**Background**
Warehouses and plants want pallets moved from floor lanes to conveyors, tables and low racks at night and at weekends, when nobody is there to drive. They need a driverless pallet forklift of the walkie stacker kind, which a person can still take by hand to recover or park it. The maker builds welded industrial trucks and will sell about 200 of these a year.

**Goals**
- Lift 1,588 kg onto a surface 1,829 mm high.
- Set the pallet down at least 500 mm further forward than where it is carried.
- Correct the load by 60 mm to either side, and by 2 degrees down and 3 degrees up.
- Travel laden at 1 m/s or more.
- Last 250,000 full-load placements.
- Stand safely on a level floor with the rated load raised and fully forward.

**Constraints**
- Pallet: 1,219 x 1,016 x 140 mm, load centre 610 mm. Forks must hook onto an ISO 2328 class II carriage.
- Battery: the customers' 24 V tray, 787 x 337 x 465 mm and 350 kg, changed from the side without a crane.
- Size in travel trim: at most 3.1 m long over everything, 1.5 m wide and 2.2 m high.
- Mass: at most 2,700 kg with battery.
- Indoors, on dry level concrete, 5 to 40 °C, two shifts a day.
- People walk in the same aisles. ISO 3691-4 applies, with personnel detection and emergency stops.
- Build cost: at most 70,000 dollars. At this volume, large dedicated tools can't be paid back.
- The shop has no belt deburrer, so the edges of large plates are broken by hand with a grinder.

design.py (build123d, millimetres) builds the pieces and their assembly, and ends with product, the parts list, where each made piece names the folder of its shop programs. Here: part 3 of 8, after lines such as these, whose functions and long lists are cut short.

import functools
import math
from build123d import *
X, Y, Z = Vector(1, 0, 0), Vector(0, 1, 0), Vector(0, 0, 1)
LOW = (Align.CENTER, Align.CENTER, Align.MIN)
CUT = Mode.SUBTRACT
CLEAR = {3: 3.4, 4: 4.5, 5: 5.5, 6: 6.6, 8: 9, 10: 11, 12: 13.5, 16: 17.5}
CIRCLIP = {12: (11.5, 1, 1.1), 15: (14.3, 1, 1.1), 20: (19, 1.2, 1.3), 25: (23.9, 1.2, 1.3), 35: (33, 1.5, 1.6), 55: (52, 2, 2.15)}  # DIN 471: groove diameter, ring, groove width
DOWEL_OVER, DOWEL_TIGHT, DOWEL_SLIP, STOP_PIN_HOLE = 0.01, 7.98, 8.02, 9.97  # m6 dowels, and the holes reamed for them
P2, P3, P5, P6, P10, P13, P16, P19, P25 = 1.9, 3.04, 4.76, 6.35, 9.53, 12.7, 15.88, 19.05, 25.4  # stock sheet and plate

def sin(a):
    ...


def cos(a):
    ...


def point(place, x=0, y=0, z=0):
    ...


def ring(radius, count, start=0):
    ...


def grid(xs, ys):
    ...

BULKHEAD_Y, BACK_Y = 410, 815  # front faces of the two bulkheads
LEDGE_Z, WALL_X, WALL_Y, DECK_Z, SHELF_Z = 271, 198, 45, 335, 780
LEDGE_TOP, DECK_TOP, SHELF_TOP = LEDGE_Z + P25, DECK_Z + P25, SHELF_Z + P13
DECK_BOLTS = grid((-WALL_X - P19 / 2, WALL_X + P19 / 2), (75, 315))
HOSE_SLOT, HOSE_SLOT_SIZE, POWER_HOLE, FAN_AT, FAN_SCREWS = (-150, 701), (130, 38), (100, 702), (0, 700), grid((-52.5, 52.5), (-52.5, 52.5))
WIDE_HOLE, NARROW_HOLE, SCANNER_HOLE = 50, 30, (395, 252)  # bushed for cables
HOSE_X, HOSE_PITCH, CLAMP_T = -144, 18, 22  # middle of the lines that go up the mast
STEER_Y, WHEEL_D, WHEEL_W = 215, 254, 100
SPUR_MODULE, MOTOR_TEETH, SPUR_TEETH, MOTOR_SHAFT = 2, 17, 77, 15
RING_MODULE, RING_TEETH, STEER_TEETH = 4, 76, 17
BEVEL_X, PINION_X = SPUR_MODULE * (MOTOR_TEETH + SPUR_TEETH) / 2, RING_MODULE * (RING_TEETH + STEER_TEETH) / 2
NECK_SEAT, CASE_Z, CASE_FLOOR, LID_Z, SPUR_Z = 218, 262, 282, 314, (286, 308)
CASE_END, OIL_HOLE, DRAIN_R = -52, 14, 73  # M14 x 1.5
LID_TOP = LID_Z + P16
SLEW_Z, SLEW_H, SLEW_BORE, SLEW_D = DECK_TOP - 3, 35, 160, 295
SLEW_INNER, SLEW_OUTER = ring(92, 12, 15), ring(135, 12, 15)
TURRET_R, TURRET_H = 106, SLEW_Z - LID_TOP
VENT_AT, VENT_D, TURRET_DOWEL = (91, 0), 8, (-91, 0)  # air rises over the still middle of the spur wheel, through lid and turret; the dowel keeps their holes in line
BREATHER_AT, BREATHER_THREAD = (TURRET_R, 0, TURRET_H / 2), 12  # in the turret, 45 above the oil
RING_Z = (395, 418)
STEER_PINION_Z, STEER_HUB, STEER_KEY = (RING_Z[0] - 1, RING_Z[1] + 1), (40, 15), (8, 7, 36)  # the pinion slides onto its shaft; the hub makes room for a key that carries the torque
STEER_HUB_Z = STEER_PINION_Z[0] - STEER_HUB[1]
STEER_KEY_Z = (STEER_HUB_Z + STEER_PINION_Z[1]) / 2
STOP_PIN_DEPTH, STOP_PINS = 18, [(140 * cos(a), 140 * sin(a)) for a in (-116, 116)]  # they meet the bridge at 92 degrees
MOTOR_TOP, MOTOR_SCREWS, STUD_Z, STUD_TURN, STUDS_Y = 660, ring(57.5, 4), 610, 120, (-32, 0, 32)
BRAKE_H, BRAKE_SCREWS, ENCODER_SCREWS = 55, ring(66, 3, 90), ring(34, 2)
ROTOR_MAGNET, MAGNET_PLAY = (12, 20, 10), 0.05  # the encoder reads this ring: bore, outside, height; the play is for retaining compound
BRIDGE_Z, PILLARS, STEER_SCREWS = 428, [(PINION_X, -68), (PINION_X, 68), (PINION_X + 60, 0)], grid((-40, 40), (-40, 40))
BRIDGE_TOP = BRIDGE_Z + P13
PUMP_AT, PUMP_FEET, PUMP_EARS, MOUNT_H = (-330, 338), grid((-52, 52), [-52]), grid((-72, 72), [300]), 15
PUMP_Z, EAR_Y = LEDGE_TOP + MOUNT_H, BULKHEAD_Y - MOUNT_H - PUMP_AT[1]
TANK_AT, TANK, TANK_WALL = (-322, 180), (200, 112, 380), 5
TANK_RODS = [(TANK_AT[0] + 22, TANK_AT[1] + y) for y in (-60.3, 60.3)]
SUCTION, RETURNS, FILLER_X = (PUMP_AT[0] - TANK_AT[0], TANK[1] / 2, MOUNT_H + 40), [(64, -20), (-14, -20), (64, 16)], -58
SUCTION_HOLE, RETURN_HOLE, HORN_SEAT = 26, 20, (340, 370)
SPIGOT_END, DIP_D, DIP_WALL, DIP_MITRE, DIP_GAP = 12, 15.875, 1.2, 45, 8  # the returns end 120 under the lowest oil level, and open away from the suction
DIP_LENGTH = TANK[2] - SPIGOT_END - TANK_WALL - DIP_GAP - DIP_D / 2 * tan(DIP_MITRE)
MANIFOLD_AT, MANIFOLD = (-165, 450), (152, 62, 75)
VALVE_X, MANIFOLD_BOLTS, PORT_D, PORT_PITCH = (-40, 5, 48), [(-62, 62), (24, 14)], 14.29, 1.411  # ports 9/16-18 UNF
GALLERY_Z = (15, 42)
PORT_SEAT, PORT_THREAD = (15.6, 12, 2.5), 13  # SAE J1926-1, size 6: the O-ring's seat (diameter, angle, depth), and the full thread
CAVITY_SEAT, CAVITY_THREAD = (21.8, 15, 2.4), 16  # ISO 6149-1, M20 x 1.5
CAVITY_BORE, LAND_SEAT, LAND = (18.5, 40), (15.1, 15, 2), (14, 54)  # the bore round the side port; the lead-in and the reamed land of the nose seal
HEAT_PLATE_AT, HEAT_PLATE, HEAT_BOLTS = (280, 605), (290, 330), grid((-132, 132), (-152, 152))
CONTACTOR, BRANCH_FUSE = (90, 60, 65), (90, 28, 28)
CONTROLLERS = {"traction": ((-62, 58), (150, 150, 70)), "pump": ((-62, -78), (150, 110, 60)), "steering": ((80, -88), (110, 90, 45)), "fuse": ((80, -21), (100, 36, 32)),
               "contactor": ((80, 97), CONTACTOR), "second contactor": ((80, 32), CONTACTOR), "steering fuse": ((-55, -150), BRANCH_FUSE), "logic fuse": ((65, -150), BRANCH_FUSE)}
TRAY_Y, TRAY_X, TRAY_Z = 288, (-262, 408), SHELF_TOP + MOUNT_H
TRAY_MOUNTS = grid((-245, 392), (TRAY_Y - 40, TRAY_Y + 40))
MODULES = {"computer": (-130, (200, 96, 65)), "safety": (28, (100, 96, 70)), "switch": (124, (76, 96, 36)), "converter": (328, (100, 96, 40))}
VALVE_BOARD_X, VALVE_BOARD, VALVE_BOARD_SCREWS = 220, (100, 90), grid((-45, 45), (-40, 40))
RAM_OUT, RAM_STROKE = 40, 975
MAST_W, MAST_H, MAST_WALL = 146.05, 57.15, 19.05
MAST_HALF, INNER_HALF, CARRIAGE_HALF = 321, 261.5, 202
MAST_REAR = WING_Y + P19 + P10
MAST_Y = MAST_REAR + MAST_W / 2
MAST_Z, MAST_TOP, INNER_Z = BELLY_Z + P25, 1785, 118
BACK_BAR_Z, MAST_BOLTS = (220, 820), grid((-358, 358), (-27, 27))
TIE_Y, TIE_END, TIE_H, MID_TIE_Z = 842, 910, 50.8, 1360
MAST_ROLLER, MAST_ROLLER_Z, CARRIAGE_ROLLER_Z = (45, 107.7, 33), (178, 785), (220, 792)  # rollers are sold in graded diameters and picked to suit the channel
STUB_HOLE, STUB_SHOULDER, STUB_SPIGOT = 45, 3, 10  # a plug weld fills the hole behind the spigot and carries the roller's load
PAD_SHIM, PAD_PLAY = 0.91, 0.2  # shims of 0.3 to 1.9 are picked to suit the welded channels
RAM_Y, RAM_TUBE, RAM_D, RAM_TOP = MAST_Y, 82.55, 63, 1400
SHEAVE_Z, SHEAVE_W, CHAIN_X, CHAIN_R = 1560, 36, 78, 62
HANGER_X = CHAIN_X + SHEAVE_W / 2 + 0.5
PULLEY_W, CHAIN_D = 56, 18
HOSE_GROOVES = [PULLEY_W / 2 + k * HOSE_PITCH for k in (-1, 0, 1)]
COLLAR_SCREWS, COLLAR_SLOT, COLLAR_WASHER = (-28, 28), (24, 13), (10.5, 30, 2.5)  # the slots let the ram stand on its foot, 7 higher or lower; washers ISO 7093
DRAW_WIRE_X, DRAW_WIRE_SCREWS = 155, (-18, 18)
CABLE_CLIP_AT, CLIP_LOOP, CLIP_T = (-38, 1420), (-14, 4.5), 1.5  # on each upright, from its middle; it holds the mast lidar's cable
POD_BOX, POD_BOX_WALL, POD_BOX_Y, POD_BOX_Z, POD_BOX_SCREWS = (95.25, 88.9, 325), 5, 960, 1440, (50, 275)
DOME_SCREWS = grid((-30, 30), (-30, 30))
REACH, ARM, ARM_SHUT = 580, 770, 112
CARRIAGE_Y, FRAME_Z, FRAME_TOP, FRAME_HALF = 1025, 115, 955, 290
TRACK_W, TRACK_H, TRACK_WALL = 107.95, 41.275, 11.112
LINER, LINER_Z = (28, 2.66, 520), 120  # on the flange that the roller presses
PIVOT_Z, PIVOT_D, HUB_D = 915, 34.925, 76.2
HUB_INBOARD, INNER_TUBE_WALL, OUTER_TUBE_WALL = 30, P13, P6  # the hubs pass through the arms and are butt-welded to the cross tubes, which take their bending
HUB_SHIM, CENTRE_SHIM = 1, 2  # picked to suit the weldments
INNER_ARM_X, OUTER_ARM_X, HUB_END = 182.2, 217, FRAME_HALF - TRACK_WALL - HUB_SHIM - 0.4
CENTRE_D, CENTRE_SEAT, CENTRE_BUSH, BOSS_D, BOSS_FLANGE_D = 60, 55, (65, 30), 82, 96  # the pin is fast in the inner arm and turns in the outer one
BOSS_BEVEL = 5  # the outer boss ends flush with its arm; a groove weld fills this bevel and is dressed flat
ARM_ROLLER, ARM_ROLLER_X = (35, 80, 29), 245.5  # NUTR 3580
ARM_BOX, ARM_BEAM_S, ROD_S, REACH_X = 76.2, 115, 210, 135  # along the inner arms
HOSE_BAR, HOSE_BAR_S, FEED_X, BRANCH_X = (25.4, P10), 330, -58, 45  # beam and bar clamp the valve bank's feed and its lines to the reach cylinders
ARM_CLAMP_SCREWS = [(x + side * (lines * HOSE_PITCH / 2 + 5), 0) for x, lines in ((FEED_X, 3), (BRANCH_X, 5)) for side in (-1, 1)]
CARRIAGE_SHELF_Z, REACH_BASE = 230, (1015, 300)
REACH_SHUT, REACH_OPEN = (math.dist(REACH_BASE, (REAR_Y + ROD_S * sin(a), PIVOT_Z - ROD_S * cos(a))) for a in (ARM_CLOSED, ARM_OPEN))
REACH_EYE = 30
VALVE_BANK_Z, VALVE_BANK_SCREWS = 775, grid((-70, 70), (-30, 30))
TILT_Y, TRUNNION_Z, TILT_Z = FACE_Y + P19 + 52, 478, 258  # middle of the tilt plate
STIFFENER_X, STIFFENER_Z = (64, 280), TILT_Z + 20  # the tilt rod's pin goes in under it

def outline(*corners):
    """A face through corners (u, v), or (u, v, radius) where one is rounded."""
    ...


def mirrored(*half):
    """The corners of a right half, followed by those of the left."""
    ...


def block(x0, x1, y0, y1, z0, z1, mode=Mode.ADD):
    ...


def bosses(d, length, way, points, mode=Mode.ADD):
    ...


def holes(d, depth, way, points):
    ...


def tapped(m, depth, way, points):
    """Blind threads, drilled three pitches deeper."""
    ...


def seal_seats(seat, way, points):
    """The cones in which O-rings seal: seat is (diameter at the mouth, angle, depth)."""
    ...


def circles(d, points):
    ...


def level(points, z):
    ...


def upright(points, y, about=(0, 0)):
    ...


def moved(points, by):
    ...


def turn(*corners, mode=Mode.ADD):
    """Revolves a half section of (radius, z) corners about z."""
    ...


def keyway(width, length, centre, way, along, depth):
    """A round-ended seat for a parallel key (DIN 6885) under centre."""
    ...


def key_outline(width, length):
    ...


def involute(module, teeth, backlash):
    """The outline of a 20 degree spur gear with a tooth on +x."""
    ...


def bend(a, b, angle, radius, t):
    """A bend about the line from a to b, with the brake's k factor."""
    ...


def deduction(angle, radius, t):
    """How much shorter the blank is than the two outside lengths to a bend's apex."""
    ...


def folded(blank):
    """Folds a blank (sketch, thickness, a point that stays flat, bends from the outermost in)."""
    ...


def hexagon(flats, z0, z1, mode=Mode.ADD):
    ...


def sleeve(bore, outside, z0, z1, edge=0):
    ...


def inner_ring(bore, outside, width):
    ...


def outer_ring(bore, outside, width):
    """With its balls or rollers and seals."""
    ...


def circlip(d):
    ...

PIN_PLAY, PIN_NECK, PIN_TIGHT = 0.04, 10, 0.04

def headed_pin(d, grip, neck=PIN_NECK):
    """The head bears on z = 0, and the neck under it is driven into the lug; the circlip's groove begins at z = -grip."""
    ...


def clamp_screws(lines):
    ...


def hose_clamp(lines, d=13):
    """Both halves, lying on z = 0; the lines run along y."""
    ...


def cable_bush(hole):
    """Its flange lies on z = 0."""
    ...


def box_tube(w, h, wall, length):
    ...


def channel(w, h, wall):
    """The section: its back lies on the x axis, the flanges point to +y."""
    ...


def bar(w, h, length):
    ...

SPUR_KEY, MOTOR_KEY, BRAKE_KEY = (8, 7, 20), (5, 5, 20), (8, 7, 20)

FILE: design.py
def make_turret():
    r, high, pilot = TURRET_R, TURRET_H, SLEW_BORE / 2
    with BuildPart() as turret:
        turn((75.5, 0), (r - 1, 0), (r, 1), (r, high - 1), (r - 1, high), (pilot - 0.02, high), (pilot - 0.02, high + 7), (pilot - 1, high + 8), (75.5, high + 8))
        holes(CLEAR[10], high, Z, level(SLEW_INNER, 0))
        holes(DOWEL_TIGHT, 12, Z, level([TURRET_DOWEL], 0))
        holes(VENT_D, BREATHER_AT[2], Z, level([VENT_AT], 0))
        holes(OIL_HOLE, BREATHER_THREAD, -X, [BREATHER_AT])
        holes(OIL_HOLE - 1.5, BREATHER_THREAD + 4.5, -X, [BREATHER_AT])
    return turret.part


DECK_BORE, DECK_CLAMPS = 242, grid((-160, 160), (-130, 150))  # the deck is clamped through these for milling


def make_drive_deck():
    half, ear = WALL_X + P19, PILLARS[2][0] + 14
    with BuildPart() as deck:
        with BuildSketch():
            add(outline((-half, WALL_Y - STEER_Y + 5, 8), (half, WALL_Y - STEER_Y + 5, 8), (half, -70), (ear, -25, 20), (ear, 25, 20), (half, 70), (half, BULKHEAD_Y - STEER_Y - 12, 8), (-half, BULKHEAD_Y - STEER_Y - 12, 8)))
            with Locations(*moved(DECK_BOLTS, (0, -STEER_Y))):
                Circle(17)
            Circle(DECK_BORE / 2, mode=CUT)
            circles(10, SLEW_OUTER + PILLARS)
            circles(CLEAR[12], moved(DECK_BOLTS, (0, -STEER_Y)))
            circles(CLEAR[8], DECK_CLAMPS)
        extrude(amount=P25)
        holes(SLEW_D + 0.1, DECK_TOP - SLEW_Z, -Z, [(0, 0, P25)])
    return deck.part


def make_slewing_outer_ring():
    with BuildPart() as race:
        turn((114, 0), (SLEW_D / 2 - 1.5, 0), (SLEW_D / 2, 1.5), (SLEW_D / 2, SLEW_H), (114, SLEW_H), (114, 27.4), (123.9, 17.5), (114, 7.6))
        holes(CLEAR[10], SLEW_H, Z, level(SLEW_OUTER, 0))
        holes(17.5, 11, -Z, level(SLEW_OUTER, SLEW_H))
    return race.part


def make_slewing_inner_ring():
    """With its row of crossed rollers."""
    with BuildPart() as race:
        turn((SLEW_BORE / 2, 0), (113.5, 0), (113.5, 7.6), (113.9, 7.6), (123.8, 17.5), (113.9, 27.4), (113.5, 27.4), (113.5, SLEW_H), (SLEW_BORE / 2, SLEW_H))
        holes(CLEAR[10], SLEW_H, Z, level(SLEW_INNER, 0))
    return race.part


def ring_gear_section(outside):
    seat, high, pilot = SLEW_Z + SLEW_H - RING_Z[0], RING_Z[1] - RING_Z[0], SLEW_BORE / 2 - 0.02
    return [(76, seat - 5), (pilot - 1, seat - 5), (pilot, seat - 4), (pilot, seat), (106, seat), (106, 0), (outside, 0), (outside, high), (76, high)]


def make_ring_gear():
    high = RING_Z[1] - RING_Z[0]
    with BuildPart() as gear:
        extrude(involute(RING_MODULE, RING_TEETH, 0.05 * RING_MODULE), amount=high)
        holes(152, high, Z, [(0, 0, 0)])
        turn(*ring_gear_section(120))
        holes(CLEAR[10], high + 10, -Z, level(SLEW_INNER, high))
        holes(STOP_PIN_HOLE, STOP_PIN_DEPTH, -Z, level(STOP_PINS, high))
    return gear.part


def make_traction_motor():
    """Its foot stands inside the ring gear; tie bolts draw the vented end shield down on the stator."""
    with BuildPart() as motor:
        turn((12.6, LID_TOP - 8), (39.98, LID_TOP - 8), (39.98, LID_TOP), (75, LID_TOP), (75, 432), (92, 436), (92, 456), (88, 456), (88, 622), (92, 622), (92, MOTOR_TOP - 4), (88, MOTOR_TOP), (12.6, MOTOR_TOP),
             (12.6, MOTOR_TOP - 16), (53, MOTOR_TOP - 16), (53, 400), (12.6, 400))
        for z in (436, 632):
            bosses(22, 24, Z, level(ring(94, 4, STUD_TURN + 45), z))
        bosses(8, 190, Z, level(ring(97, 4, STUD_TURN + 45), 450))
        with Locations(*[Rot(0, 0, STUD_TURN + a + b) * Pos(88, 0, 638) for a in (90, 180, 270) for b in (-20, 0, 20)]):
            Box(24, 16, 22, mode=CUT)
        terminals = Rot(0, 0, STUD_TURN) * Pos(104, 0, STUD_Z)
        with Locations(terminals * Pos(-12, 0, 0)):
            Box(24, 96, 40)
        for d, length in ((8, 20), (16, 9)):
            bosses(d, length, Plane(terminals).x_dir, [point(terminals, y=y) for y in STUDS_Y])
        holes(8, 18, Z, level(MOTOR_SCREWS, LID_TOP))
        holes(6, 14, -Z, level(BRAKE_SCREWS, MOTOR_TOP))
    return motor.part


def make_traction_rotor():
    (groove, _, width), low, r = CIRCLIP[MOTOR_SHAFT], SPUR_Z[0], MOTOR_SHAFT / 2
    with BuildPart() as rotor:
        turn((0, low - 3.3), (r - 0.05, low - 3.3), (r - 0.05, low - width), (groove / 2, low - width), (groove / 2, low), (r, low), (r, SPUR_Z[1]), (12.5, SPUR_Z[1]), (12.5, 400.1), (20, 400.1), (20, 456), (52.5, 456), (52.5, 622),
             (20, 622), (20, MOTOR_TOP - 16.1), (12.5, MOTOR_TOP - 16.1), (12.5, MOTOR_TOP + 30), (6, MOTOR_TOP + 30), (6, MOTOR_TOP + BRAKE_H + 10), (0, MOTOR_TOP + BRAKE_H + 10))
        keyway(MOTOR_KEY[0], MOTOR_KEY[2], (r, 0, sum(SPUR_Z) / 2), -X, Z, 3)
        keyway(BRAKE_KEY[0], BRAKE_KEY[2], (12.5, 0, MOTOR_TOP + 13), -X, Z, 4)
    return rotor.part


def make_brake():
    """Coil body and armature on three sleeves."""
    with BuildPart() as brake:
        turn((21.5, 10.3), (73.5, 10.3), (73.5, 18), (70, 18), (70, 19), (74, 19), (74, BRAKE_H - 1.5), (72.5, BRAKE_H), (21.5, BRAKE_H))
        bosses(11, 11, Z, level(BRAKE_SCREWS, 0))
        holes(6.4, BRAKE_H, Z, level(BRAKE_SCREWS, 0))
        holes(4, 10, -Z, level(ENCODER_SCREWS, BRAKE_H))
    return brake.part


def make_brake_disc():
    with BuildPart() as disc:
        turn((12.5, 0.15), (59.5, 0.15), (59.5, 10.15), (21, 10.15), (21, 25), (12.5, 25))
        block(0, 15.8, -4, 4, 0, 25, CUT)
    return disc.part


def make_rotor_magnet():
    bore, outside, height = ROTOR_MAGNET
    return sleeve(bore + MAGNET_PLAY, outside, 0, height)


def make_traction_encoder():
    r, depth = ROTOR_MAGNET[1] / 2 + 0.5, ROTOR_MAGNET[2] + 1
    with BuildPart() as encoder:
        turn((r, 0), (40, 0), (40, 4), (28, 4), (28, 28), (0, 28), (0, depth), (r, depth))
        holes(CLEAR[4], 4, Z, level(ENCODER_SCREWS, 0))
    return encoder.part


def make_steering_pillar():
    return sleeve(CLEAR[10], 24, 0, BRIDGE_Z - DECK_TOP)


def make_steering_bridge():
    with BuildPart() as plate:
        with BuildSketch():
            add(outline((-52, -84, 8), (30, -84, 20), (76, -40, 20), (76, 40, 20), (30, 84, 20), (-52, 84, 8)))
            Circle(30, mode=CUT)
            circles(8, STEER_SCREWS)
            circles(CLEAR[10], moved(PILLARS, (-PINION_X, 0)))
        extrude(amount=P13)
    return plate.part


def make_steering_motor():
    """Planetary stage, motor and absolute encoder on a square flange."""
    with BuildPart() as motor:
        with BuildSketch():
            RectangleRounded(100, 100, 9)
        extrude(amount=12)
        turn((0, -8), (29.9, -8), (29.9, 0), (45, 0), (45, 95), (41, 99), (47, 103), (47, 245), (30, 249), (30, 280), (0, 280))
        turn((0, -8), (15.05, -8), (15.05, 20), (20, 20), (20, 40), (0, 40), mode=CUT)
        holes(CLEAR[8], 12, Z, level(STEER_SCREWS, 0))
        bosses(8, 16, Z, level(grid([0], (-39, 39)), 245))
    return motor.part


def make_steering_shaft():
    (groove, _, width), top, low = CIRCLIP[25], STEER_PINION_Z[1] - BRIDGE_TOP, STEER_HUB_Z - BRIDGE_TOP
    with BuildPart() as shaft:
        turn((0, low - 4), (12.45, low - 4), (12.45, low - width), (groove / 2, low - width), (groove / 2, low), (12.5, low), (12.5, top), (15, top), (15, 20.05), (19.9, 20.05), (19.9, 39.95), (0, 39.95))
        keyway(STEER_KEY[0], STEER_KEY[2], (12.5, 0, STEER_KEY_Z - BRIDGE_TOP), -X, Z, 4)
    return shaft.part


# ======== hydraulics and electrics ========

def make_rubber_mount():
    with BuildPart() as mount:
        turn((0, -10), (3, -10), (3, 0), (10, 0), (10, MOUNT_H), (3, MOUNT_H), (3, MOUNT_H - 9), (0, MOUNT_H - 9))
    return mount.part


def make_power_pack():
    """Gear pump below, motor above; two feet and two ears stand on rubber."""
    with BuildPart() as pack:
        with BuildSketch():
            RectangleRounded(128, 128, 12)
            circles(CLEAR[6], PUMP_FEET)
        extrude(amount=6)
        block(-40, 40, -36, 36, 6, 100)
        turn((0, 100), (50, 100), (62, 125), (62, 330), (58, 334), (58, 372, 8), (0, 372))
        block(-84, 84, EAR_Y - 6, EAR_Y, PUMP_EARS[0][1] - 14, PUMP_EARS[0][1] + 14)
        holes(CLEAR[6], 6, -Y, upright(PUMP_EARS, EAR_Y))
        bosses(22, 14, X, [(40, 0, 65)])
        bosses(26, 12, -Y, [(0, -36, 40)])
        bosses(8, 18, Z, level(ring(30, 3), 372))
    return pack.part


def tank_body(wall=0):
    with BuildPart(mode=Mode.PRIVATE) as body:
        with Locations((0, 0, TANK[2] / 2)):
            Box(*(v - 2 * wall for v in TANK))
        fillet(body.edges(), 20 - wall)
    return body.part


def make_oil_tank():
    with BuildPart() as tank:
        add(tank_body())
        add(tank_body(TANK_WALL), mode=CUT)
        holes(40, 8, -Z, [(FILLER_X, 0, TANK[2])])
        holes(RETURN_HOLE, 8, -Z, level(RETURNS, TANK[2]))
        holes(SUCTION_HOLE, 8, -Y, [SUCTION])
    return tank.part


def make_filler_cap():
    with BuildPart() as cap:
        turn((0, -60), (16, -60), (19.8, -12), (20.4, -6), (20.4, -TANK_WALL), (19.8, -TANK_WALL), (19.8, 0), (28, 0), (28, 22, 4), (0, 26))
    return cap.part


def tank_spigot(hole, bore, tube=0):
    """Rubber, squeezed in the wall, with a barb behind it; a tail grips a tube of that bore."""
    r, barb, end = hole / 2, -TANK_WALL - 0.3, -SPIGOT_END
    tail = [(bore / 2, end - 20), (tube / 2 - 0.5, end - 20), (tube / 2 + 0.25, end - 17), (tube / 2 + 0.25, end)] if tube else [(bore / 2, end)]
    with BuildPart() as spigot:
        turn(*tail, (r - 1, end), (r + 1.5, barb), (r + 0.8, barb), (r + 0.8, 0), (r + 4, 0), (r + 4, 4), (bore / 2 + 2, 4), (bore / 2 + 2, 12), (bore / 2, 12))
    return spigot.part


def make_return_spigot():
    return tank_spigot(RETURN_HOLE, 10, DIP_D - 2 * DIP_WALL)


def make_dip_tube():
    """Its mitred end stands so near the tank's floor that it can't slip off its spigot."""
    with BuildPart() as tube:
        add(mitred(sleeve(DIP_D - 2 * DIP_WALL, DIP_D, 0, TANK[2]), DIP_LENGTH, DIP_MITRE, Keep.BOTTOM))
    return tube.part


def make_suction_spigot():
    return tank_spigot(SUCTION_HOLE, 16)


def make_tank_peg():
    return sleeve(CLEAR[6], 15, 0, 25, 0.3)


def make_tank_strap():
    with BuildPart() as plate:
        with BuildSketch():
            RectangleRounded(30, 166, 8)
            circles(CLEAR[8], [(0, y - TANK_AT[1]) for _, y in TANK_RODS])
        extrude(amount=P6)
    return plate.part


# Manifold ports (mouth, way in, diameter and depth of the gallery behind): plugged gallery, lift ram, pump, auxiliary feed, relief return, lowering return, pressure sensor.
PORTS = [((-MANIFOLD[0] / 2, -MANIFOLD[1] / 2, GALLERY_Z[0]), X, (9, MANIFOLD[0] / 2 + VALVE_X[1])), ((MANIFOLD[0] / 2, -MANIFOLD[1] / 2, GALLERY_Z[1]), -X, (9, MANIFOLD[0] / 2 - VALVE_X[1])),
         *(((x, -MANIFOLD[1], z), Y, (9, MANIFOLD[1] / 2)) for x, z in ((-58, GALLERY_Z[0]), (-17, GALLERY_Z[0]), (VALVE_X[0], GALLERY_Z[1]), (VALVE_X[2], GALLERY_Z[0]))),
         ((sum(VALVE_X[1:]) / 2, -MANIFOLD[1], GALLERY_Z[1]), Y, (4, MANIFOLD[1] / 2))]
CAVITIES = level(grid(VALVE_X, [-MANIFOLD[1] / 2]), MANIFOLD[2])  # relief, lift, lowering: M20 x 1.5


def make_manifold():
    w, d, h = MANIFOLD
    with BuildPart() as manifold:
        block(-w / 2, w / 2, -d, 0, 0, h)
        seal_seats(CAVITY_SEAT, -Z, CAVITIES)
        holes(20, CAVITY_THREAD, -Z, CAVITIES)
        holes(*CAVITY_BORE, -Z, CAVITIES)
        seal_seats(LAND_SEAT, -Z, [(x, y, h - CAVITY_BORE[1]) for x, y, _ in CAVITIES])
        holes(*LAND, -Z, CAVITIES)
        holes(LAND[0] - 0.5, h - GALLERY_Z[0] + 5, -Z, CAVITIES)
        for mouth, way, gallery in PORTS:
            seal_seats(PORT_SEAT, way, [mouth])
            holes(PORT_D, PORT_THREAD, way, [mouth])
            holes(12.9, PORT_THREAD + 3 * PORT_PITCH, way, [mouth])
            holes(*gallery, way, [mouth])
        holes(CLEAR[8], d, Y, upright(MANIFOLD_BOLTS, -d))
    return manifold.part


def cartridge(coil):
    """It comes with an O-ring under its hexagon and one on its nose."""
    with BuildPart() as valve:
        turn((0, -52), (6.95, -52), (6.95, -42), (5, -42), (5, -14), (10, -14), (10, 0), (0, 0))
        hexagon(24, 0, 10)
        turn((0, 10), (coil / 2, 10), (coil / 2, 58), (7, 58), (7, 68), (0, 68))
    return valve.part


def make_relief_valve():
    return cartridge(18)


def make_lift_valve():
    return cartridge(36)


def make_lowering_valve():
    """Its knob lets the load down by hand."""
    with BuildPart() as valve:
        add(cartridge(36))
        bosses(18, 10, Z, [(0, 0, 68)])
    return valve.part


FILTER_LENGTH, PRESSURE_SENSOR_LENGTH = 56, 48


def make_oil_filter():
    with BuildPart() as housing:
        hexagon(27, 0, 10)
        turn((0, -10), (PORT_D / 2, -10), (PORT_D / 2, 10), (15, 10), (15, FILTER_LENGTH - 10), (PORT_D / 2, FILTER_LENGTH - 10), (PORT_D / 2, FILTER_LENGTH), (0, FILTER_LENGTH))
        holes(7, FILTER_LENGTH + 10, Z, [(0, 0, -10)])
    return housing.part


def make_pressure_sensor():
    with BuildPart() as sensor:
        hexagon(19, 0, 10)
        turn((0, -10), (PORT_D / 2, -10), (PORT_D / 2, 10), (9.4, 10), (9.4, PRESSURE_SENSOR_LENGTH - 10), (6, PRESSURE_SENSOR_LENGTH - 10), (6, PRESSURE_SENSOR_LENGTH), (0, PRESSURE_SENSOR_LENGTH))
    return sensor.part


def make_port_fitting():
    with BuildPart() as fitting:
        hexagon(18, 0, 8)
        turn((0, -10), (PORT_D / 2, -10), (PORT_D / 2, 18), (0, 18))
        Cylinder(3.5, 40, mode=CUT)
    return fitting.part


def make_port_plug():
    with BuildPart() as plug:
        turn((0, -10), (PORT_D / 2, -10), (PORT_D / 2, 0), (8.7, 0), (8.7, 3), (0, 3))
        hexagon(6.35, -3, 3, CUT)
    return plug.part


def feet(size):
    """The screw holes of a flanged module."""
    return grid((7 - size[0] / 2, size[0] / 2 - 7), (10 - size[1] / 2, size[1] / 2 - 10) if size[1] > 60 else [0])


def module(size, studs=0, fins=0, sockets=(-1,)):
    """A housing on a flange, with power studs or cooling fins on top and plug sockets at its edges."""
    w, d, h = size
    with BuildPart() as part:
        with BuildSketch():
            RectangleRounded(w, d, 4)
            circles(CLEAR[5], feet(size))
        extrude(amount=4)
        block(14 - w / 2, w / 2 - 14, -d / 2, d / 2, 4, h - 10)
        for side in sockets:
            block(-14, 14, side * d / 2, side * (d / 2 - 12), h - 10, h)
        if studs:
            bosses(12, 10, Z, [((k - (studs - 1) / 2) * (w - 44) / max(studs - 1, 1), d / 2 - 10, h - 10) for k in range(studs)])
        if fins:
            with Locations((0, 8, h - 10)), GridLocations((w - 32) / (fins - 1), 1, fins, 1):
                Box(2, d - 16, 10, align=LOW)
    return part.part


def make_traction_controller():
    return module(CONTROLLERS["traction"][1], studs=5)


def make_pump_controller():
    return module(CONTROLLERS["pump"][1], studs=5)


def make_steering_controller():
    return module(CONTROLLERS["steering"][1], studs=4)


def make_contactor():
    return module(CONTACTOR, studs=2)


def make_main_fuse():
    return module(CONTROLLERS["fuse"][1], studs=2)


def make_branch_fuse():
    return module(BRANCH_FUSE, studs=2)


def make_horn():
    with BuildPart() as horn:
        turn((0, -12), (4, -12), (4, 0), (14, 0), (14, 10), (44, 18), (44, 28), (34, 30), (34, 36), (0, 36))
    return horn.part


def make_wide_bush():
    return cable_bush(WIDE_HOLE)


def make_narrow_bush():
    return cable_bush(NARROW_HOLE)


def make_slot_liner():
    length, width = HOSE_SLOT_SIZE
    with BuildPart() as liner:
        extrude(key_outline(width + 0.8, length + 0.8), amount=-P25)
        extrude(key_outline(width + 5, length + 5), amount=2)
        extrude(key_outline(width - 6, length - 6), amount=P25, both=True, mode=CUT)
    return liner.part


def make_bulkhead_clamp():
    return hose_clamp(5)


def make_line_clamp():
    return hose_clamp(3)


def make_branch_clamp():
    return hose_clamp(5, 10)


def make_computer():
    return module(MODULES["computer"][1], fins=18)

def make_safety_controller():
    return module(MODULES["safety"][1], sockets=(-1, 1))


def make_network_switch():
    return module(MODULES["switch"][1])


def make_converter():
    return module(MODULES["converter"][1], fins=8)


CONTROLLER_SCREWS = [p for centre, size in CONTROLLERS.values() for p in moved(feet(size), centre)]
MODULE_SCREWS = [p for x, size in MODULES.values() for p in moved(feet(size), (x, TRAY_Y))]
BOARD_POSTS = moved(VALVE_BOARD_SCREWS, (VALVE_BOARD_X, TRAY_Y))


def make_heat_plate():
    with BuildPart() as plate:
        with BuildSketch():
            RectangleRounded(*HEAT_PLATE, 8)
            circles(CLEAR[8], HEAT_BOLTS)
            circles(5, CONTROLLER_SCREWS)
        extrude(amount=P10)
    return plate.part


def make_electronics_tray():
    with BuildPart() as plate:
        with BuildSketch():
            with Locations((sum(TRAY_X) / 2, TRAY_Y)):
                RectangleRounded(TRAY_X[1] - TRAY_X[0], 104, 8)
            circles(CLEAR[6], TRAY_MOUNTS)
            circles(5, MODULE_SCREWS)
            circles(3, BOARD_POSTS)
        extrude(amount=P6)
    return plate.part


def make_valve_board():
    with BuildPart() as board:
        with BuildSketch():
            Rectangle(*VALVE_BOARD)
            circles(3.2, VALVE_BOARD_SCREWS)
        extrude(amount=1.6)
    return board.part


def make_board_spacer():
    return sleeve(3.2, 6, 0, 5)


def make_fan():
    """With its finger guard. Air comes in under the skirt and leaves through the battery bay."""
    with BuildPart() as fan:
        with BuildSketch():
            RectangleRounded(120, 120, 6)
            Circle(57, mode=CUT)
            Circle(22)
            Rectangle(116, 4)
            Rectangle(4, 116)
            circles(CLEAR[4], FAN_SCREWS)
        extrude(amount=25)
        with Locations(*[Rot(0, 0, 45 + 90 * k) * Pos(36, 0, 11) * Rot(30, 0, 0) for k in range(4)]):
            Box(32, 34, 1.5)
        for r in (30, 39, 48):
            turn((r, 23), (r + 2, 23), (r + 2, 25), (r, 25))
    return fan.part


# ======== mast ========

def make_outer_channel():
    with BuildPart() as rail:
        extrude(channel(MAST_W, MAST_H, MAST_WALL), amount=MAST_TOP - MAST_Z)
        holes(8, MAST_WALL, Y, [(0, 0, POD_BOX_Z + z - MAST_Z) for z in POD_BOX_SCREWS])
        holes(6, MAST_WALL, Y, upright(mirrored(CABLE_CLIP_AT), 0, (0, -MAST_Z)))  # for either hand
    return rail.part


def make_inner_channel():
    with BuildPart() as rail:
        extrude(channel(MAST_W, MAST_H, MAST_WALL), amount=MAST_TOP - INNER_Z)
        holes(STUB_HOLE, MAST_WALL, Y, [(0, 0, z - INNER_Z) for z in (*MAST_ROLLER_Z, SHEAVE_Z)])  # the top one passes the sheave pin
    return rail.part


def make_stop_cap():
    """It closes an inner channel over the carriage's roller."""
    with BuildPart() as plate:
        with BuildSketch():
            RectangleRounded(MAST_H - 8, MAST_W - 8, 4)
        extrude(amount=P13)
    return plate.part


def make_mast_foot():
    with BuildPart() as plate:
        with BuildSketch():
            add(outline(*mirrored((MAST_HALF + 12, MAST_REAR - 14, 8), (MAST_HALF + 12, MAST_REAR + MAST_W + 8, 8))))
            circles(30.4, [(0, RAM_Y)])
        extrude(amount=P25)
    return plate.part


def make_back_bar():
    with BuildPart() as plate:
        with BuildSketch(Plane.XZ):
            RectangleRounded(780, 110, 10)
            circles(CLEAR[16], MAST_BOLTS)
        extrude(amount=-P19)
    return plate.part


def make_mast_pad():
    with BuildPart() as plate:
        with BuildSketch(Plane.XZ):
            RectangleRounded(38, 90, 5)
        extrude(amount=-P10)
    return plate.part


def tie_blank(*hole_x):
    """A flat bar that wraps round the back of both uprights."""
    half, less = MAST_HALF + P13, deduction(90, 22, P13)
    with BuildSketch(mode=Mode.PRIVATE) as flat:
        RectangleRounded(2 * (half - less + TIE_END - TIE_Y + P13), TIE_H, 5)
        if hole_x:
            with Locations(*grid(hole_x[:2], [0])):
                SlotOverall(*COLLAR_SLOT, rotation=90, mode=CUT)
            circles(CLEAR[6], grid(hole_x[2:], [0]))
    return flat.sketch, P13, (0, 15), [bend((x, -TIE_H / 2), (x, TIE_H / 2), 90, 22, P13) for x in (less / 2 - half, half - less / 2)]


def mid_tie_blank():
    return tie_blank(*COLLAR_SCREWS, *(-DRAW_WIRE_X - x for x in DRAW_WIRE_SCREWS))


def make_mid_tie():
    return folded(mid_tie_blank())


def make_collar_washer():
    return sleeve(*COLLAR_WASHER[:2], 0, COLLAR_WASHER[2])


def make_cable_clip():
    """About its screw; the cable runs along y."""
    x, z = CLIP_LOOP
    with BuildPart() as clip:
        block(x, 7, -6, 6, 0, CLIP_T)
        bosses(2 * z, 12, Y, [(x, -6, z + 0.1)])
        holes(6, 12, Y, [(x, -6, z + 0.1)])
        holes(CLEAR[6], CLIP_T, Z, [(0, 0, 0)])
    return clip.part


def make_top_tie():
    return folded(tie_blank())


def make_inner_tie():
    with BuildPart() as plate:
        with BuildSketch(Plane.XZ):
            Rectangle(2 * (INNER_HALF - MAST_H), 130)
        extrude(amount=-P19)
    return plate.part


def make_sheave_hanger():
    rear = MAST_REAR + P19 - RAM_Y
    with BuildPart() as plate:
        with BuildSketch(Plane.YZ):
            add(outline((rear, -45, 25), (42, -45, 35), (42, 60, 40), (rear + 25, MAST_TOP - SHEAVE_Z - 10), (rear, MAST_TOP - SHEAVE_Z - 10)))
            Circle(17.5, mode=CUT)
        extrude(amount=P19 / 2, both=True)
    return plate.part


def roller_stub(journal, width, shoulder, standoff, root=0):
    """Its spigot is welded into a plate whose face is z = 0; a long one swells to a root there. The thrust pad goes into its end."""
    end, r = standoff + width - 0.2, journal / 2 + 0.005
    foot = [(root / 2, 0), (root / 2, 10)] if root else [(shoulder / 2, 0)]
    with BuildPart() as stub:
        turn((0, -STUB_SPIGOT), (STUB_HOLE / 2 - 1.1, -STUB_SPIGOT), (STUB_HOLE / 2 - 0.1, 1 - STUB_SPIGOT), (STUB_HOLE / 2 - 0.1, 0), *foot, (shoulder / 2, standoff - 1), (shoulder / 2 - 1, standoff), (r, standoff), (r, end - 1), (r - 0.6, end), (0, end))
        holes(12, 12, -Z, [(0, 0, end)])
    return stub.part


def make_roller_stub():
    return roller_stub(MAST_ROLLER[0], MAST_ROLLER[2], 60, STUB_SHOULDER)


def thrust_pad(d, t):
    with BuildPart() as pad:
        turn((0, -9), (5.5, -9), (6.03, -8), (6.03, 0), (d / 2, 0), (d / 2, t - 1), (d / 2 - 1, t), (0, t))
    return pad.part


def make_mast_thrust_pad():
    return thrust_pad(56, MAST_HALF - MAST_WALL - INNER_HALF - STUB_SHOULDER - MAST_ROLLER[2] - PAD_SHIM - PAD_PLAY)


def make_pad_shim():
    return sleeve(12.5, 48, 0, PAD_SHIM)


def make_mast_roller_inner():
    return inner_ring(*MAST_ROLLER)


def make_mast_roller_outer():
    return outer_ring(*MAST_ROLLER)


RAM_GLAND = RAM_TOP - 70
RAM_FLOOR = RAM_GLAND - 30 - RAM_STROKE
COLLAR_Z, RAM_PORT_Z = (MID_TIE_Z - 15, MID_TIE_Z + 15), 1290


def make_ram_barrel():
    """Single-acting; its collar anchors the chains and bolts to the mid tie."""
    with BuildPart() as barrel:
        turn((0, MAST_Z - 20), (14, MAST_Z - 20), (15, MAST_Z - 19), (15, MAST_Z), (RAM_TUBE / 2, MAST_Z), (RAM_TUBE / 2, RAM_TOP - 3), (RAM_TUBE / 2 - 3, RAM_TOP), (0, RAM_TOP))
        with BuildSketch(Plane.XY.offset(COLLAR_Z[0])):
            add(outline(*mirrored((45, TIE_Y - RAM_Y), (CHAIN_X + 22, -CHAIN_R - 16, 10), (CHAIN_X + 22, -CHAIN_R + 22, 10), (38, 0))))
            circles(CLEAR[16], grid((-CHAIN_X, CHAIN_X), [-CHAIN_R]))
        extrude(amount=COLLAR_Z[1] - COLLAR_Z[0])
        bosses(28, 60, -Y, [(0, 0, RAM_PORT_Z)])  # port with its hose-burst valve
        turn((0, RAM_FLOOR), (35, RAM_FLOOR), (35, RAM_GLAND), (RAM_D / 2 + 0.05, RAM_GLAND), (RAM_D / 2 + 0.05, RAM_TOP), (0, RAM_TOP), mode=CUT)
        holes(9, 60, -Y, [(0, 0, RAM_PORT_Z)])
        holes(10, 22, Y, upright(grid(COLLAR_SCREWS, [MID_TIE_Z]), TIE_Y - RAM_Y))
    return barrel.part


def make_ram_plunger():
    low, half = RAM_FLOOR + RAM_OUT, CHAIN_X - SHEAVE_W / 2 - 0.5
    with BuildPart() as plunger:
        turn((0, low), (34.9, low), (34.9, low + 30), (RAM_D / 2, low + 30), (RAM_D / 2, SHEAVE_Z - 20), (0, SHEAVE_Z - 20))
        bosses(66, 2 * half, X, [(-half, 0, SHEAVE_Z)])
        holes(35, 2 * half, X, [(-half, 0, SHEAVE_Z)])
    return plunger.part


def make_sheave():
    half, tread = SHEAVE_W / 2, CHAIN_R - CHAIN_D / 2
    with BuildPart() as sheave:
        turn((20, -half), (62, -half), (63, 1 - half), (63, 3.5 - half), (tread, 3.5 - half), (tread, half - 3.5), (63, half - 3.5), (63, half - 1), (62, half), (20, half), (19.5, half - 1), (19.5, 1 - half))
    return sheave.part


def make_pivot_bush():
    return sleeve(35, 39, 0, 30, 0.3)


def make_hose_pulley():
    grooves = [c for z in HOSE_GROOVES for c in ((66, z - 7), (CHAIN_R - 6.5, z - 7), (CHAIN_R - 6.5, z + 7), (66, z + 7))]
    with BuildPart() as pulley:
        turn((17.6, 0), (66, 0), *grooves, (66, PULLEY_W), (17.6, PULLEY_W))
    return pulley.part


SHEAVE_GRIP = 2 * (HANGER_X + P19) + PULLEY_W + 0.6


def make_sheave_pin():
    return headed_pin(35, SHEAVE_GRIP, 0)


def make_pivot_circlip():
    return circlip(35)


def make_chain_anchor():
    """Its shank points to -z from the clevis."""
    with BuildPart() as anchor:
        turn((0, 0), (8, 0), (8, -72), (7, -73), (0, -73))
        block(-12, 12, -9, 9, 0, 26)
    return anchor.part


def make_height_encoder():
    with BuildPart() as encoder:
        block(-30, 30, 0, 48, -25, 25)
        bosses(10, 10, Z, [(0, 36, 25)])
        holes(6, 12, Y, upright(grid(DRAW_WIRE_SCREWS, [0]), 0))
    return encoder.part


def make_mast_pod():
    """The housing of a load-side lidar, about its middle; its -x wall is screwed to the upright."""
    w, d, h = POD_BOX
    screws = [(MAST_Y - POD_BOX_Y, z - h / 2) for z in POD_BOX_SCREWS]
    with BuildPart() as pod:
        add(Pos(0, 0, P6 - h / 2) * box_tube(w, d, POD_BOX_WALL, h - 2 * P6))
        holes(CLEAR[8], POD_BOX_WALL, X, [(-w / 2, y, z) for y, z in screws])
        holes(15, POD_BOX_WALL, -X, [(w / 2, y, z) for y, z in screws])
        holes(12, POD_BOX_WALL, Y, [(0, -d / 2, 0)])  # cable
    return pod.part


def make_mast_pod_cap():
    with BuildPart() as plate:
        with BuildSketch():
            RectangleRounded(POD_BOX[0] - 4, POD_BOX[1] - 4, 8)
        extrude(amount=P6)
    return plate.part


def make_mast_pod_floor():
    with BuildPart() as plate:
        add(make_mast_pod_cap())
        holes(4, P6, Z, level(DOME_SCREWS, 0))
        holes(14, P6, Z, [(0, 0, 0)])
    return plate.part


def make_mast_lidar():
    with BuildPart() as lidar:
        with BuildSketch():
            RectangleRounded(72, 72, 6)
            circles(CLEAR[4], DOME_SCREWS)
        extrude(amount=4)
        turn((0, 4), (31, 4), (31, 26), (25, 26), (25, 56, 24), (0, 56))
    return lidar.part


# ======== carriage, scissors and reach frame ========

def make_carriage_side():
    """Its front edge runs up past the scissors' pivot, and backs the carriage plate there."""
    (low, high), top = CARRIAGE_ROLLER_Z, FRAME_TOP - 10
    with BuildPart() as plate:
        with BuildSketch(Plane.YZ):
            add(outline((MAST_Y - 44, low - 55, 30), (CARRIAGE_Y, low - 55), (CARRIAGE_Y, top), (CARRIAGE_Y - 40, top, 10), (MAST_Y - 44, high + 55, 30)))
            circles(STUB_HOLE, grid([MAST_Y], CARRIAGE_ROLLER_Z))
        extrude(amount=P19 / 2, both=True)
    return plate.part


def make_carriage_plate():
    with BuildPart() as plate:
        with BuildSketch(Plane.XZ):
            add(outline(*mirrored((FRAME_HALF, FRAME_Z, 6), (FRAME_HALF, FRAME_TOP, 6))))
            add(outline(*mirrored((172, CARRIAGE_SHELF_Z + P25), (172, 850, 30))), mode=CUT)
        extrude(amount=-P19)
    return plate.part


def make_carriage_shelf():
    with BuildPart() as plate:
        with BuildSketch():
            add(outline(*mirrored((CARRIAGE_HALF - P19, RAM_Y + 22), (CARRIAGE_HALF - P19, CARRIAGE_Y))))
            circles(RAM_TUBE + 14, [(0, RAM_Y)])
            circles(CLEAR[16], grid((-CHAIN_X, CHAIN_X), [RAM_Y + CHAIN_R]))
        extrude(amount=P25)
    return plate.part


def make_clamp_bracket():
    with BuildPart() as plate:
        with BuildSketch(Plane.XZ):
            add(outline((P19 - CARRIAGE_HALF - HOSE_X, -14), (42, -14, 6), (42, 14, 6), (P19 - CARRIAGE_HALF - HOSE_X, 14)))
            circles(6, clamp_screws(3))
        extrude(amount=-P6)
    return plate.part


def make_reach_base_lug():
    low = CARRIAGE_SHELF_Z + P25 - REACH_BASE[1]
    with BuildPart() as plate:
        with BuildSketch(Plane.YZ):
            add(outline((-42, low), (27, low), (27, 27, 26), (-27, 27, 26)))
            Circle(12.5, mode=CUT)
        extrude(amount=P16 / 2, both=True)
    return plate.part


def make_scissor_track():
    with BuildPart() as track:
        extrude(channel(TRACK_W, TRACK_H, TRACK_WALL), amount=FRAME_TOP - FRAME_Z)
        holes(35, TRACK_WALL, Y, [(0, 0, PIVOT_Z - FRAME_Z)])
    return track.part


def make_track_liner():
    return bar(*LINER)


def make_reach_buffer():
    with BuildPart() as pad:
        with BuildSketch(Plane.XZ):
            RectangleRounded(30, 80, 6)
        extrude(amount=TRACK_W - ARM_SHUT)
    return pad.part


def make_scissor_arm():
    """It hangs from its top pivot, at the origin."""
    with BuildPart() as arm:
        with BuildSketch(Plane.YZ):
            add(outline(*mirrored((44, -ARM - 44, 43), (62, -ARM / 2, 300), (51, 51, 50))))
            circles(HUB_D + 0.2, [(0, 0)])
            circles(BOSS_D + 0.2, [(0, -ARM / 2)])
            circles(STUB_HOLE, [(0, -ARM)])
        extrude(amount=P25 / 2, both=True)
    return arm.part


def arm_hub(arm_x, wall):
    """The bush goes in at z = 0; its seat is bored in line after welding. The far end is bevelled for the butt weld, and its spigot centres the tube and backs the root."""
    r, length = HUB_D / 2, HUB_END - arm_x + HUB_INBOARD
    bevel, spigot = wall - 1.5, r - wall - 0.3
    with BuildPart() as hub:
        turn((20, 0), (r - 1, 0), (r, -1), (r, bevel - length), (r - bevel, -length), (spigot, -length), (spigot, -length - 7), (spigot - 1, -length - 8), (18, -length - 8), (18, -30), (19.5, -30), (19.5, -1))
    return hub.part


def make_inner_hub():
    return arm_hub(INNER_ARM_X, INNER_TUBE_WALL)


def make_outer_hub():
    return arm_hub(OUTER_ARM_X, OUTER_TUBE_WALL)


def make_hub_shim():
    return sleeve(35, 45, 0, HUB_SHIM)


OUTER_FLANGE = CENTRE_BUSH[1] - P25
INNER_FLANGE, INNER_BOSS = OUTER_ARM_X - OUTER_FLANGE - 0.2 - CENTRE_SHIM - INNER_ARM_X - P25, P25 + 10


def centre_boss(bore, flange, length, bevel=1):
    """Its flange is the thrust face between the crossed arms; it is bored in line after welding."""
    r, rim = BOSS_D / 2, BOSS_FLANGE_D / 2
    with BuildPart() as boss:
        turn((bore / 2 + 0.5, flange), (rim - 1, flange), (rim, flange - 1), (rim, 0), (r, 0), (r, bevel - length), (r - bevel, -length), (bore / 2, -length), (bore / 2, flange - 1))
    return boss.part


def make_inner_boss():
    return centre_boss(CENTRE_SEAT, INNER_FLANGE, INNER_BOSS)


def make_outer_boss():
    return centre_boss(CENTRE_BUSH[0], OUTER_FLANGE, P25, BOSS_BEVEL)


def make_centre_bush():
    return sleeve(CENTRE_D, CENTRE_BUSH[0], 0, CENTRE_BUSH[1], 0.3)


def make_centre_shim():
    return sleeve(CENTRE_D + 0.2, 75, 0, CENTRE_SHIM)


CENTRE_HEAD_X = OUTER_ARM_X + P25 + 0.2
CENTRE_JOURNAL, CENTRE_GRIP = (CENTRE_HEAD_X - INNER_ARM_X - P25 + v for v in (-INNER_FLANGE, INNER_BOSS + 0.1))


def make_centre_pin():
    """The outer arm turns on its journal, and its seat is pressed into the inner arm up to the shoulder."""
    groove, _, width = CIRCLIP[CENTRE_SEAT]
    r, seat, head, end = (CENTRE_D - PIN_PLAY) / 2, (CENTRE_SEAT + PIN_TIGHT) / 2, CENTRE_D / 2 + 6, -CENTRE_GRIP - width - 4.5
    with BuildPart() as pin:
        turn((0, 5), (head - 1, 5), (head, 4), (head, 0), (r, 0), (r, 0.5 - CENTRE_JOURNAL), (r - 0.5, -CENTRE_JOURNAL), (seat, -CENTRE_JOURNAL), (seat, -CENTRE_GRIP), (groove / 2, -CENTRE_GRIP),
             (groove / 2, -CENTRE_GRIP - width), (seat, -CENTRE_GRIP - width), (seat, end + 2), (seat - 1, end), (0, end))
    return pin.part


def make_centre_circlip():
    return circlip(CENTRE_SEAT)


def make_inner_arm_stub():
    return roller_stub(ARM_ROLLER[0], ARM_ROLLER[2], 52, ARM_ROLLER_X - INNER_ARM_X - P25, 68)


def make_outer_arm_stub():
    return roller_stub(ARM_ROLLER[0], ARM_ROLLER[2], 52, ARM_ROLLER_X - OUTER_ARM_X - P25)


def make_arm_roller_inner():
    return inner_ring(*ARM_ROLLER)


def make_arm_roller_outer():
    return outer_ring(*ARM_ROLLER)


def make_arm_thrust_pad():
    return thrust_pad(48, FRAME_HALF - TRACK_WALL - ARM_ROLLER_X - ARM_ROLLER[2] - PAD_SHIM - PAD_PLAY)


def make_arm_beam():
    with BuildPart() as beam:
        add(box_tube(ARM_BOX, ARM_BOX, P10, 2 * INNER_ARM_X))
        holes(6, P10, -X, [(ARM_BOX / 2, 0, INNER_ARM_X + x) for x, _ in ARM_CLAMP_SCREWS])
    return beam.part


def make_hose_bar():
    with BuildPart() as flat:
        with BuildSketch():
            Rectangle(2 * INNER_ARM_X, HOSE_BAR[0])
            circles(6, ARM_CLAMP_SCREWS)
        extrude(amount=-HOSE_BAR[1])
    return flat.part


def make_inner_arm_tube():
    return sleeve(HUB_D - 2 * INNER_TUBE_WALL, HUB_D, 0, 2 * (INNER_ARM_X - HUB_INBOARD))


def make_outer_arm_tube():
    return sleeve(HUB_D - 2 * OUTER_TUBE_WALL, HUB_D, 0, 2 * (OUTER_ARM_X - HUB_INBOARD))


def make_reach_rod_lug():
    high = ROD_S - ARM_BEAM_S - ARM_BOX / 2
    with BuildPart() as plate:
        with BuildSketch(Plane.YZ):
            add(outline(*mirrored((27, -27, 26), (27, high))))
            Circle(12.5, mode=CUT)
        extrude(amount=P16 / 2, both=True)
    return plate.part


def make_pivot_shaft():
    half = FRAME_HALF + 0.2
    with BuildPart() as shaft:
        Cylinder(PIVOT_D / 2, 2 * half)
        for way in (Z, -Z):
            tapped(10, 24, -way, [way * half])
    return shaft.part


def make_shaft_retainer():
    return sleeve(CLEAR[10], 52, 0, P5)


def cylinder_eye(pin, width, z, way):
    bosses(1.6 * pin, width, X, [(-width / 2, 0, z)])
    block(-min(width, 40) / 2, min(width, 40) / 2, -0.7 * pin, 0.7 * pin, z, z + way * (pin + 8))
    holes(pin + 0.1, width, X, [(-width / 2, 0, z)])


def cylinder_barrel(bore, rod, tube, pin, eye, shut, stroke, ports, lean=0, piped=False):
    """Double-acting, along z from its rear pin, which lies along x; the ports lean from +y towards -x. piped: a tube leads from the rear port to the base end."""
    floor, front, out = pin + 22, shut - pin - 10, Vector(-sin(lean), cos(lean))
    with BuildPart() as barrel:
        turn((0, pin + 4), (tube / 2 - 2, pin + 4), (tube / 2, pin + 6), (tube / 2, front - 2), (tube / 2 - 2, front), (0, front))
        bosses(22, tube / 2 + 10, out, [(0, 0, z) for z in ports])
        if piped:
            bosses(10, ports[0] - floor, Z, [out * (tube / 2 + 3) + Z * floor])
        cylinder_eye(pin, eye, 0, 1)
        turn((0, floor), (bore / 2, floor), (bore / 2, floor + 35 + stroke), (rod / 2 + 0.05, floor + 35 + stroke), (rod / 2 + 0.05, front), (0, front), mode=CUT)
    return barrel.part


def cylinder_rod(bore, rod, pin, eye, shut, length):
    low = pin + 22 + length - shut
    with BuildPart() as part:
        turn((0, low), (bore / 2 - 0.05, low), (bore / 2 - 0.05, low + 35), (rod / 2, low + 35), (rod / 2, length - pin - 4), (0, length - pin - 4))
        cylinder_eye(pin, eye, length, -1)
    return part.part


REACH_PORTS, TILT_PORTS, SHIFT_PORTS = (55, 290), (55, 85), (150, 224)


def make_reach_barrel():
    return cylinder_barrel(50, 30, 60, 25, REACH_EYE, REACH_SHUT, REACH_OPEN - REACH_SHUT, REACH_PORTS, 90)


def make_reach_rod():
    return cylinder_rod(50, 30, 25, REACH_EYE, REACH_SHUT, REACH_OPEN)


REACH_GRIP = REACH_EYE + 1 + 2 * P16 + 0.3


def make_reach_pin():
    return headed_pin(25, REACH_GRIP)


def make_pin_circlip():
    return circlip(25)


def make_reach_plate():
    with BuildPart() as plate:
        with BuildSketch(Plane.XZ):
            add(outline(*mirrored((FRAME_HALF, FRAME_Z, 6), (FRAME_HALF, FRAME_TOP, 6))))
            add(outline(*mirrored((130, 360, 30), (130, 680, 30))), mode=CUT)
            with Locations((0, TILT_Z)):
                RectangleRounded(104, 80, 10, mode=CUT)
            circles(CLEAR[8], moved(VALVE_BANK_SCREWS, (0, VALVE_BANK_Z)))
        extrude(amount=-P19)
    return plate.part


def make_reach_rib():
    with BuildPart() as plate:
        with BuildSketch():
            add(outline(*mirrored((85, -72, 20), (172, -15), (172, 0))))
        extrude(amount=P19 / 2, both=True)
    return plate.part


def make_reach_stiffener():
    """On the reach plate's front, it bridges the lane of the arms from the ribs' tips to the track."""
    return bar(P25, P25, STIFFENER_X[1] - STIFFENER_X[0])
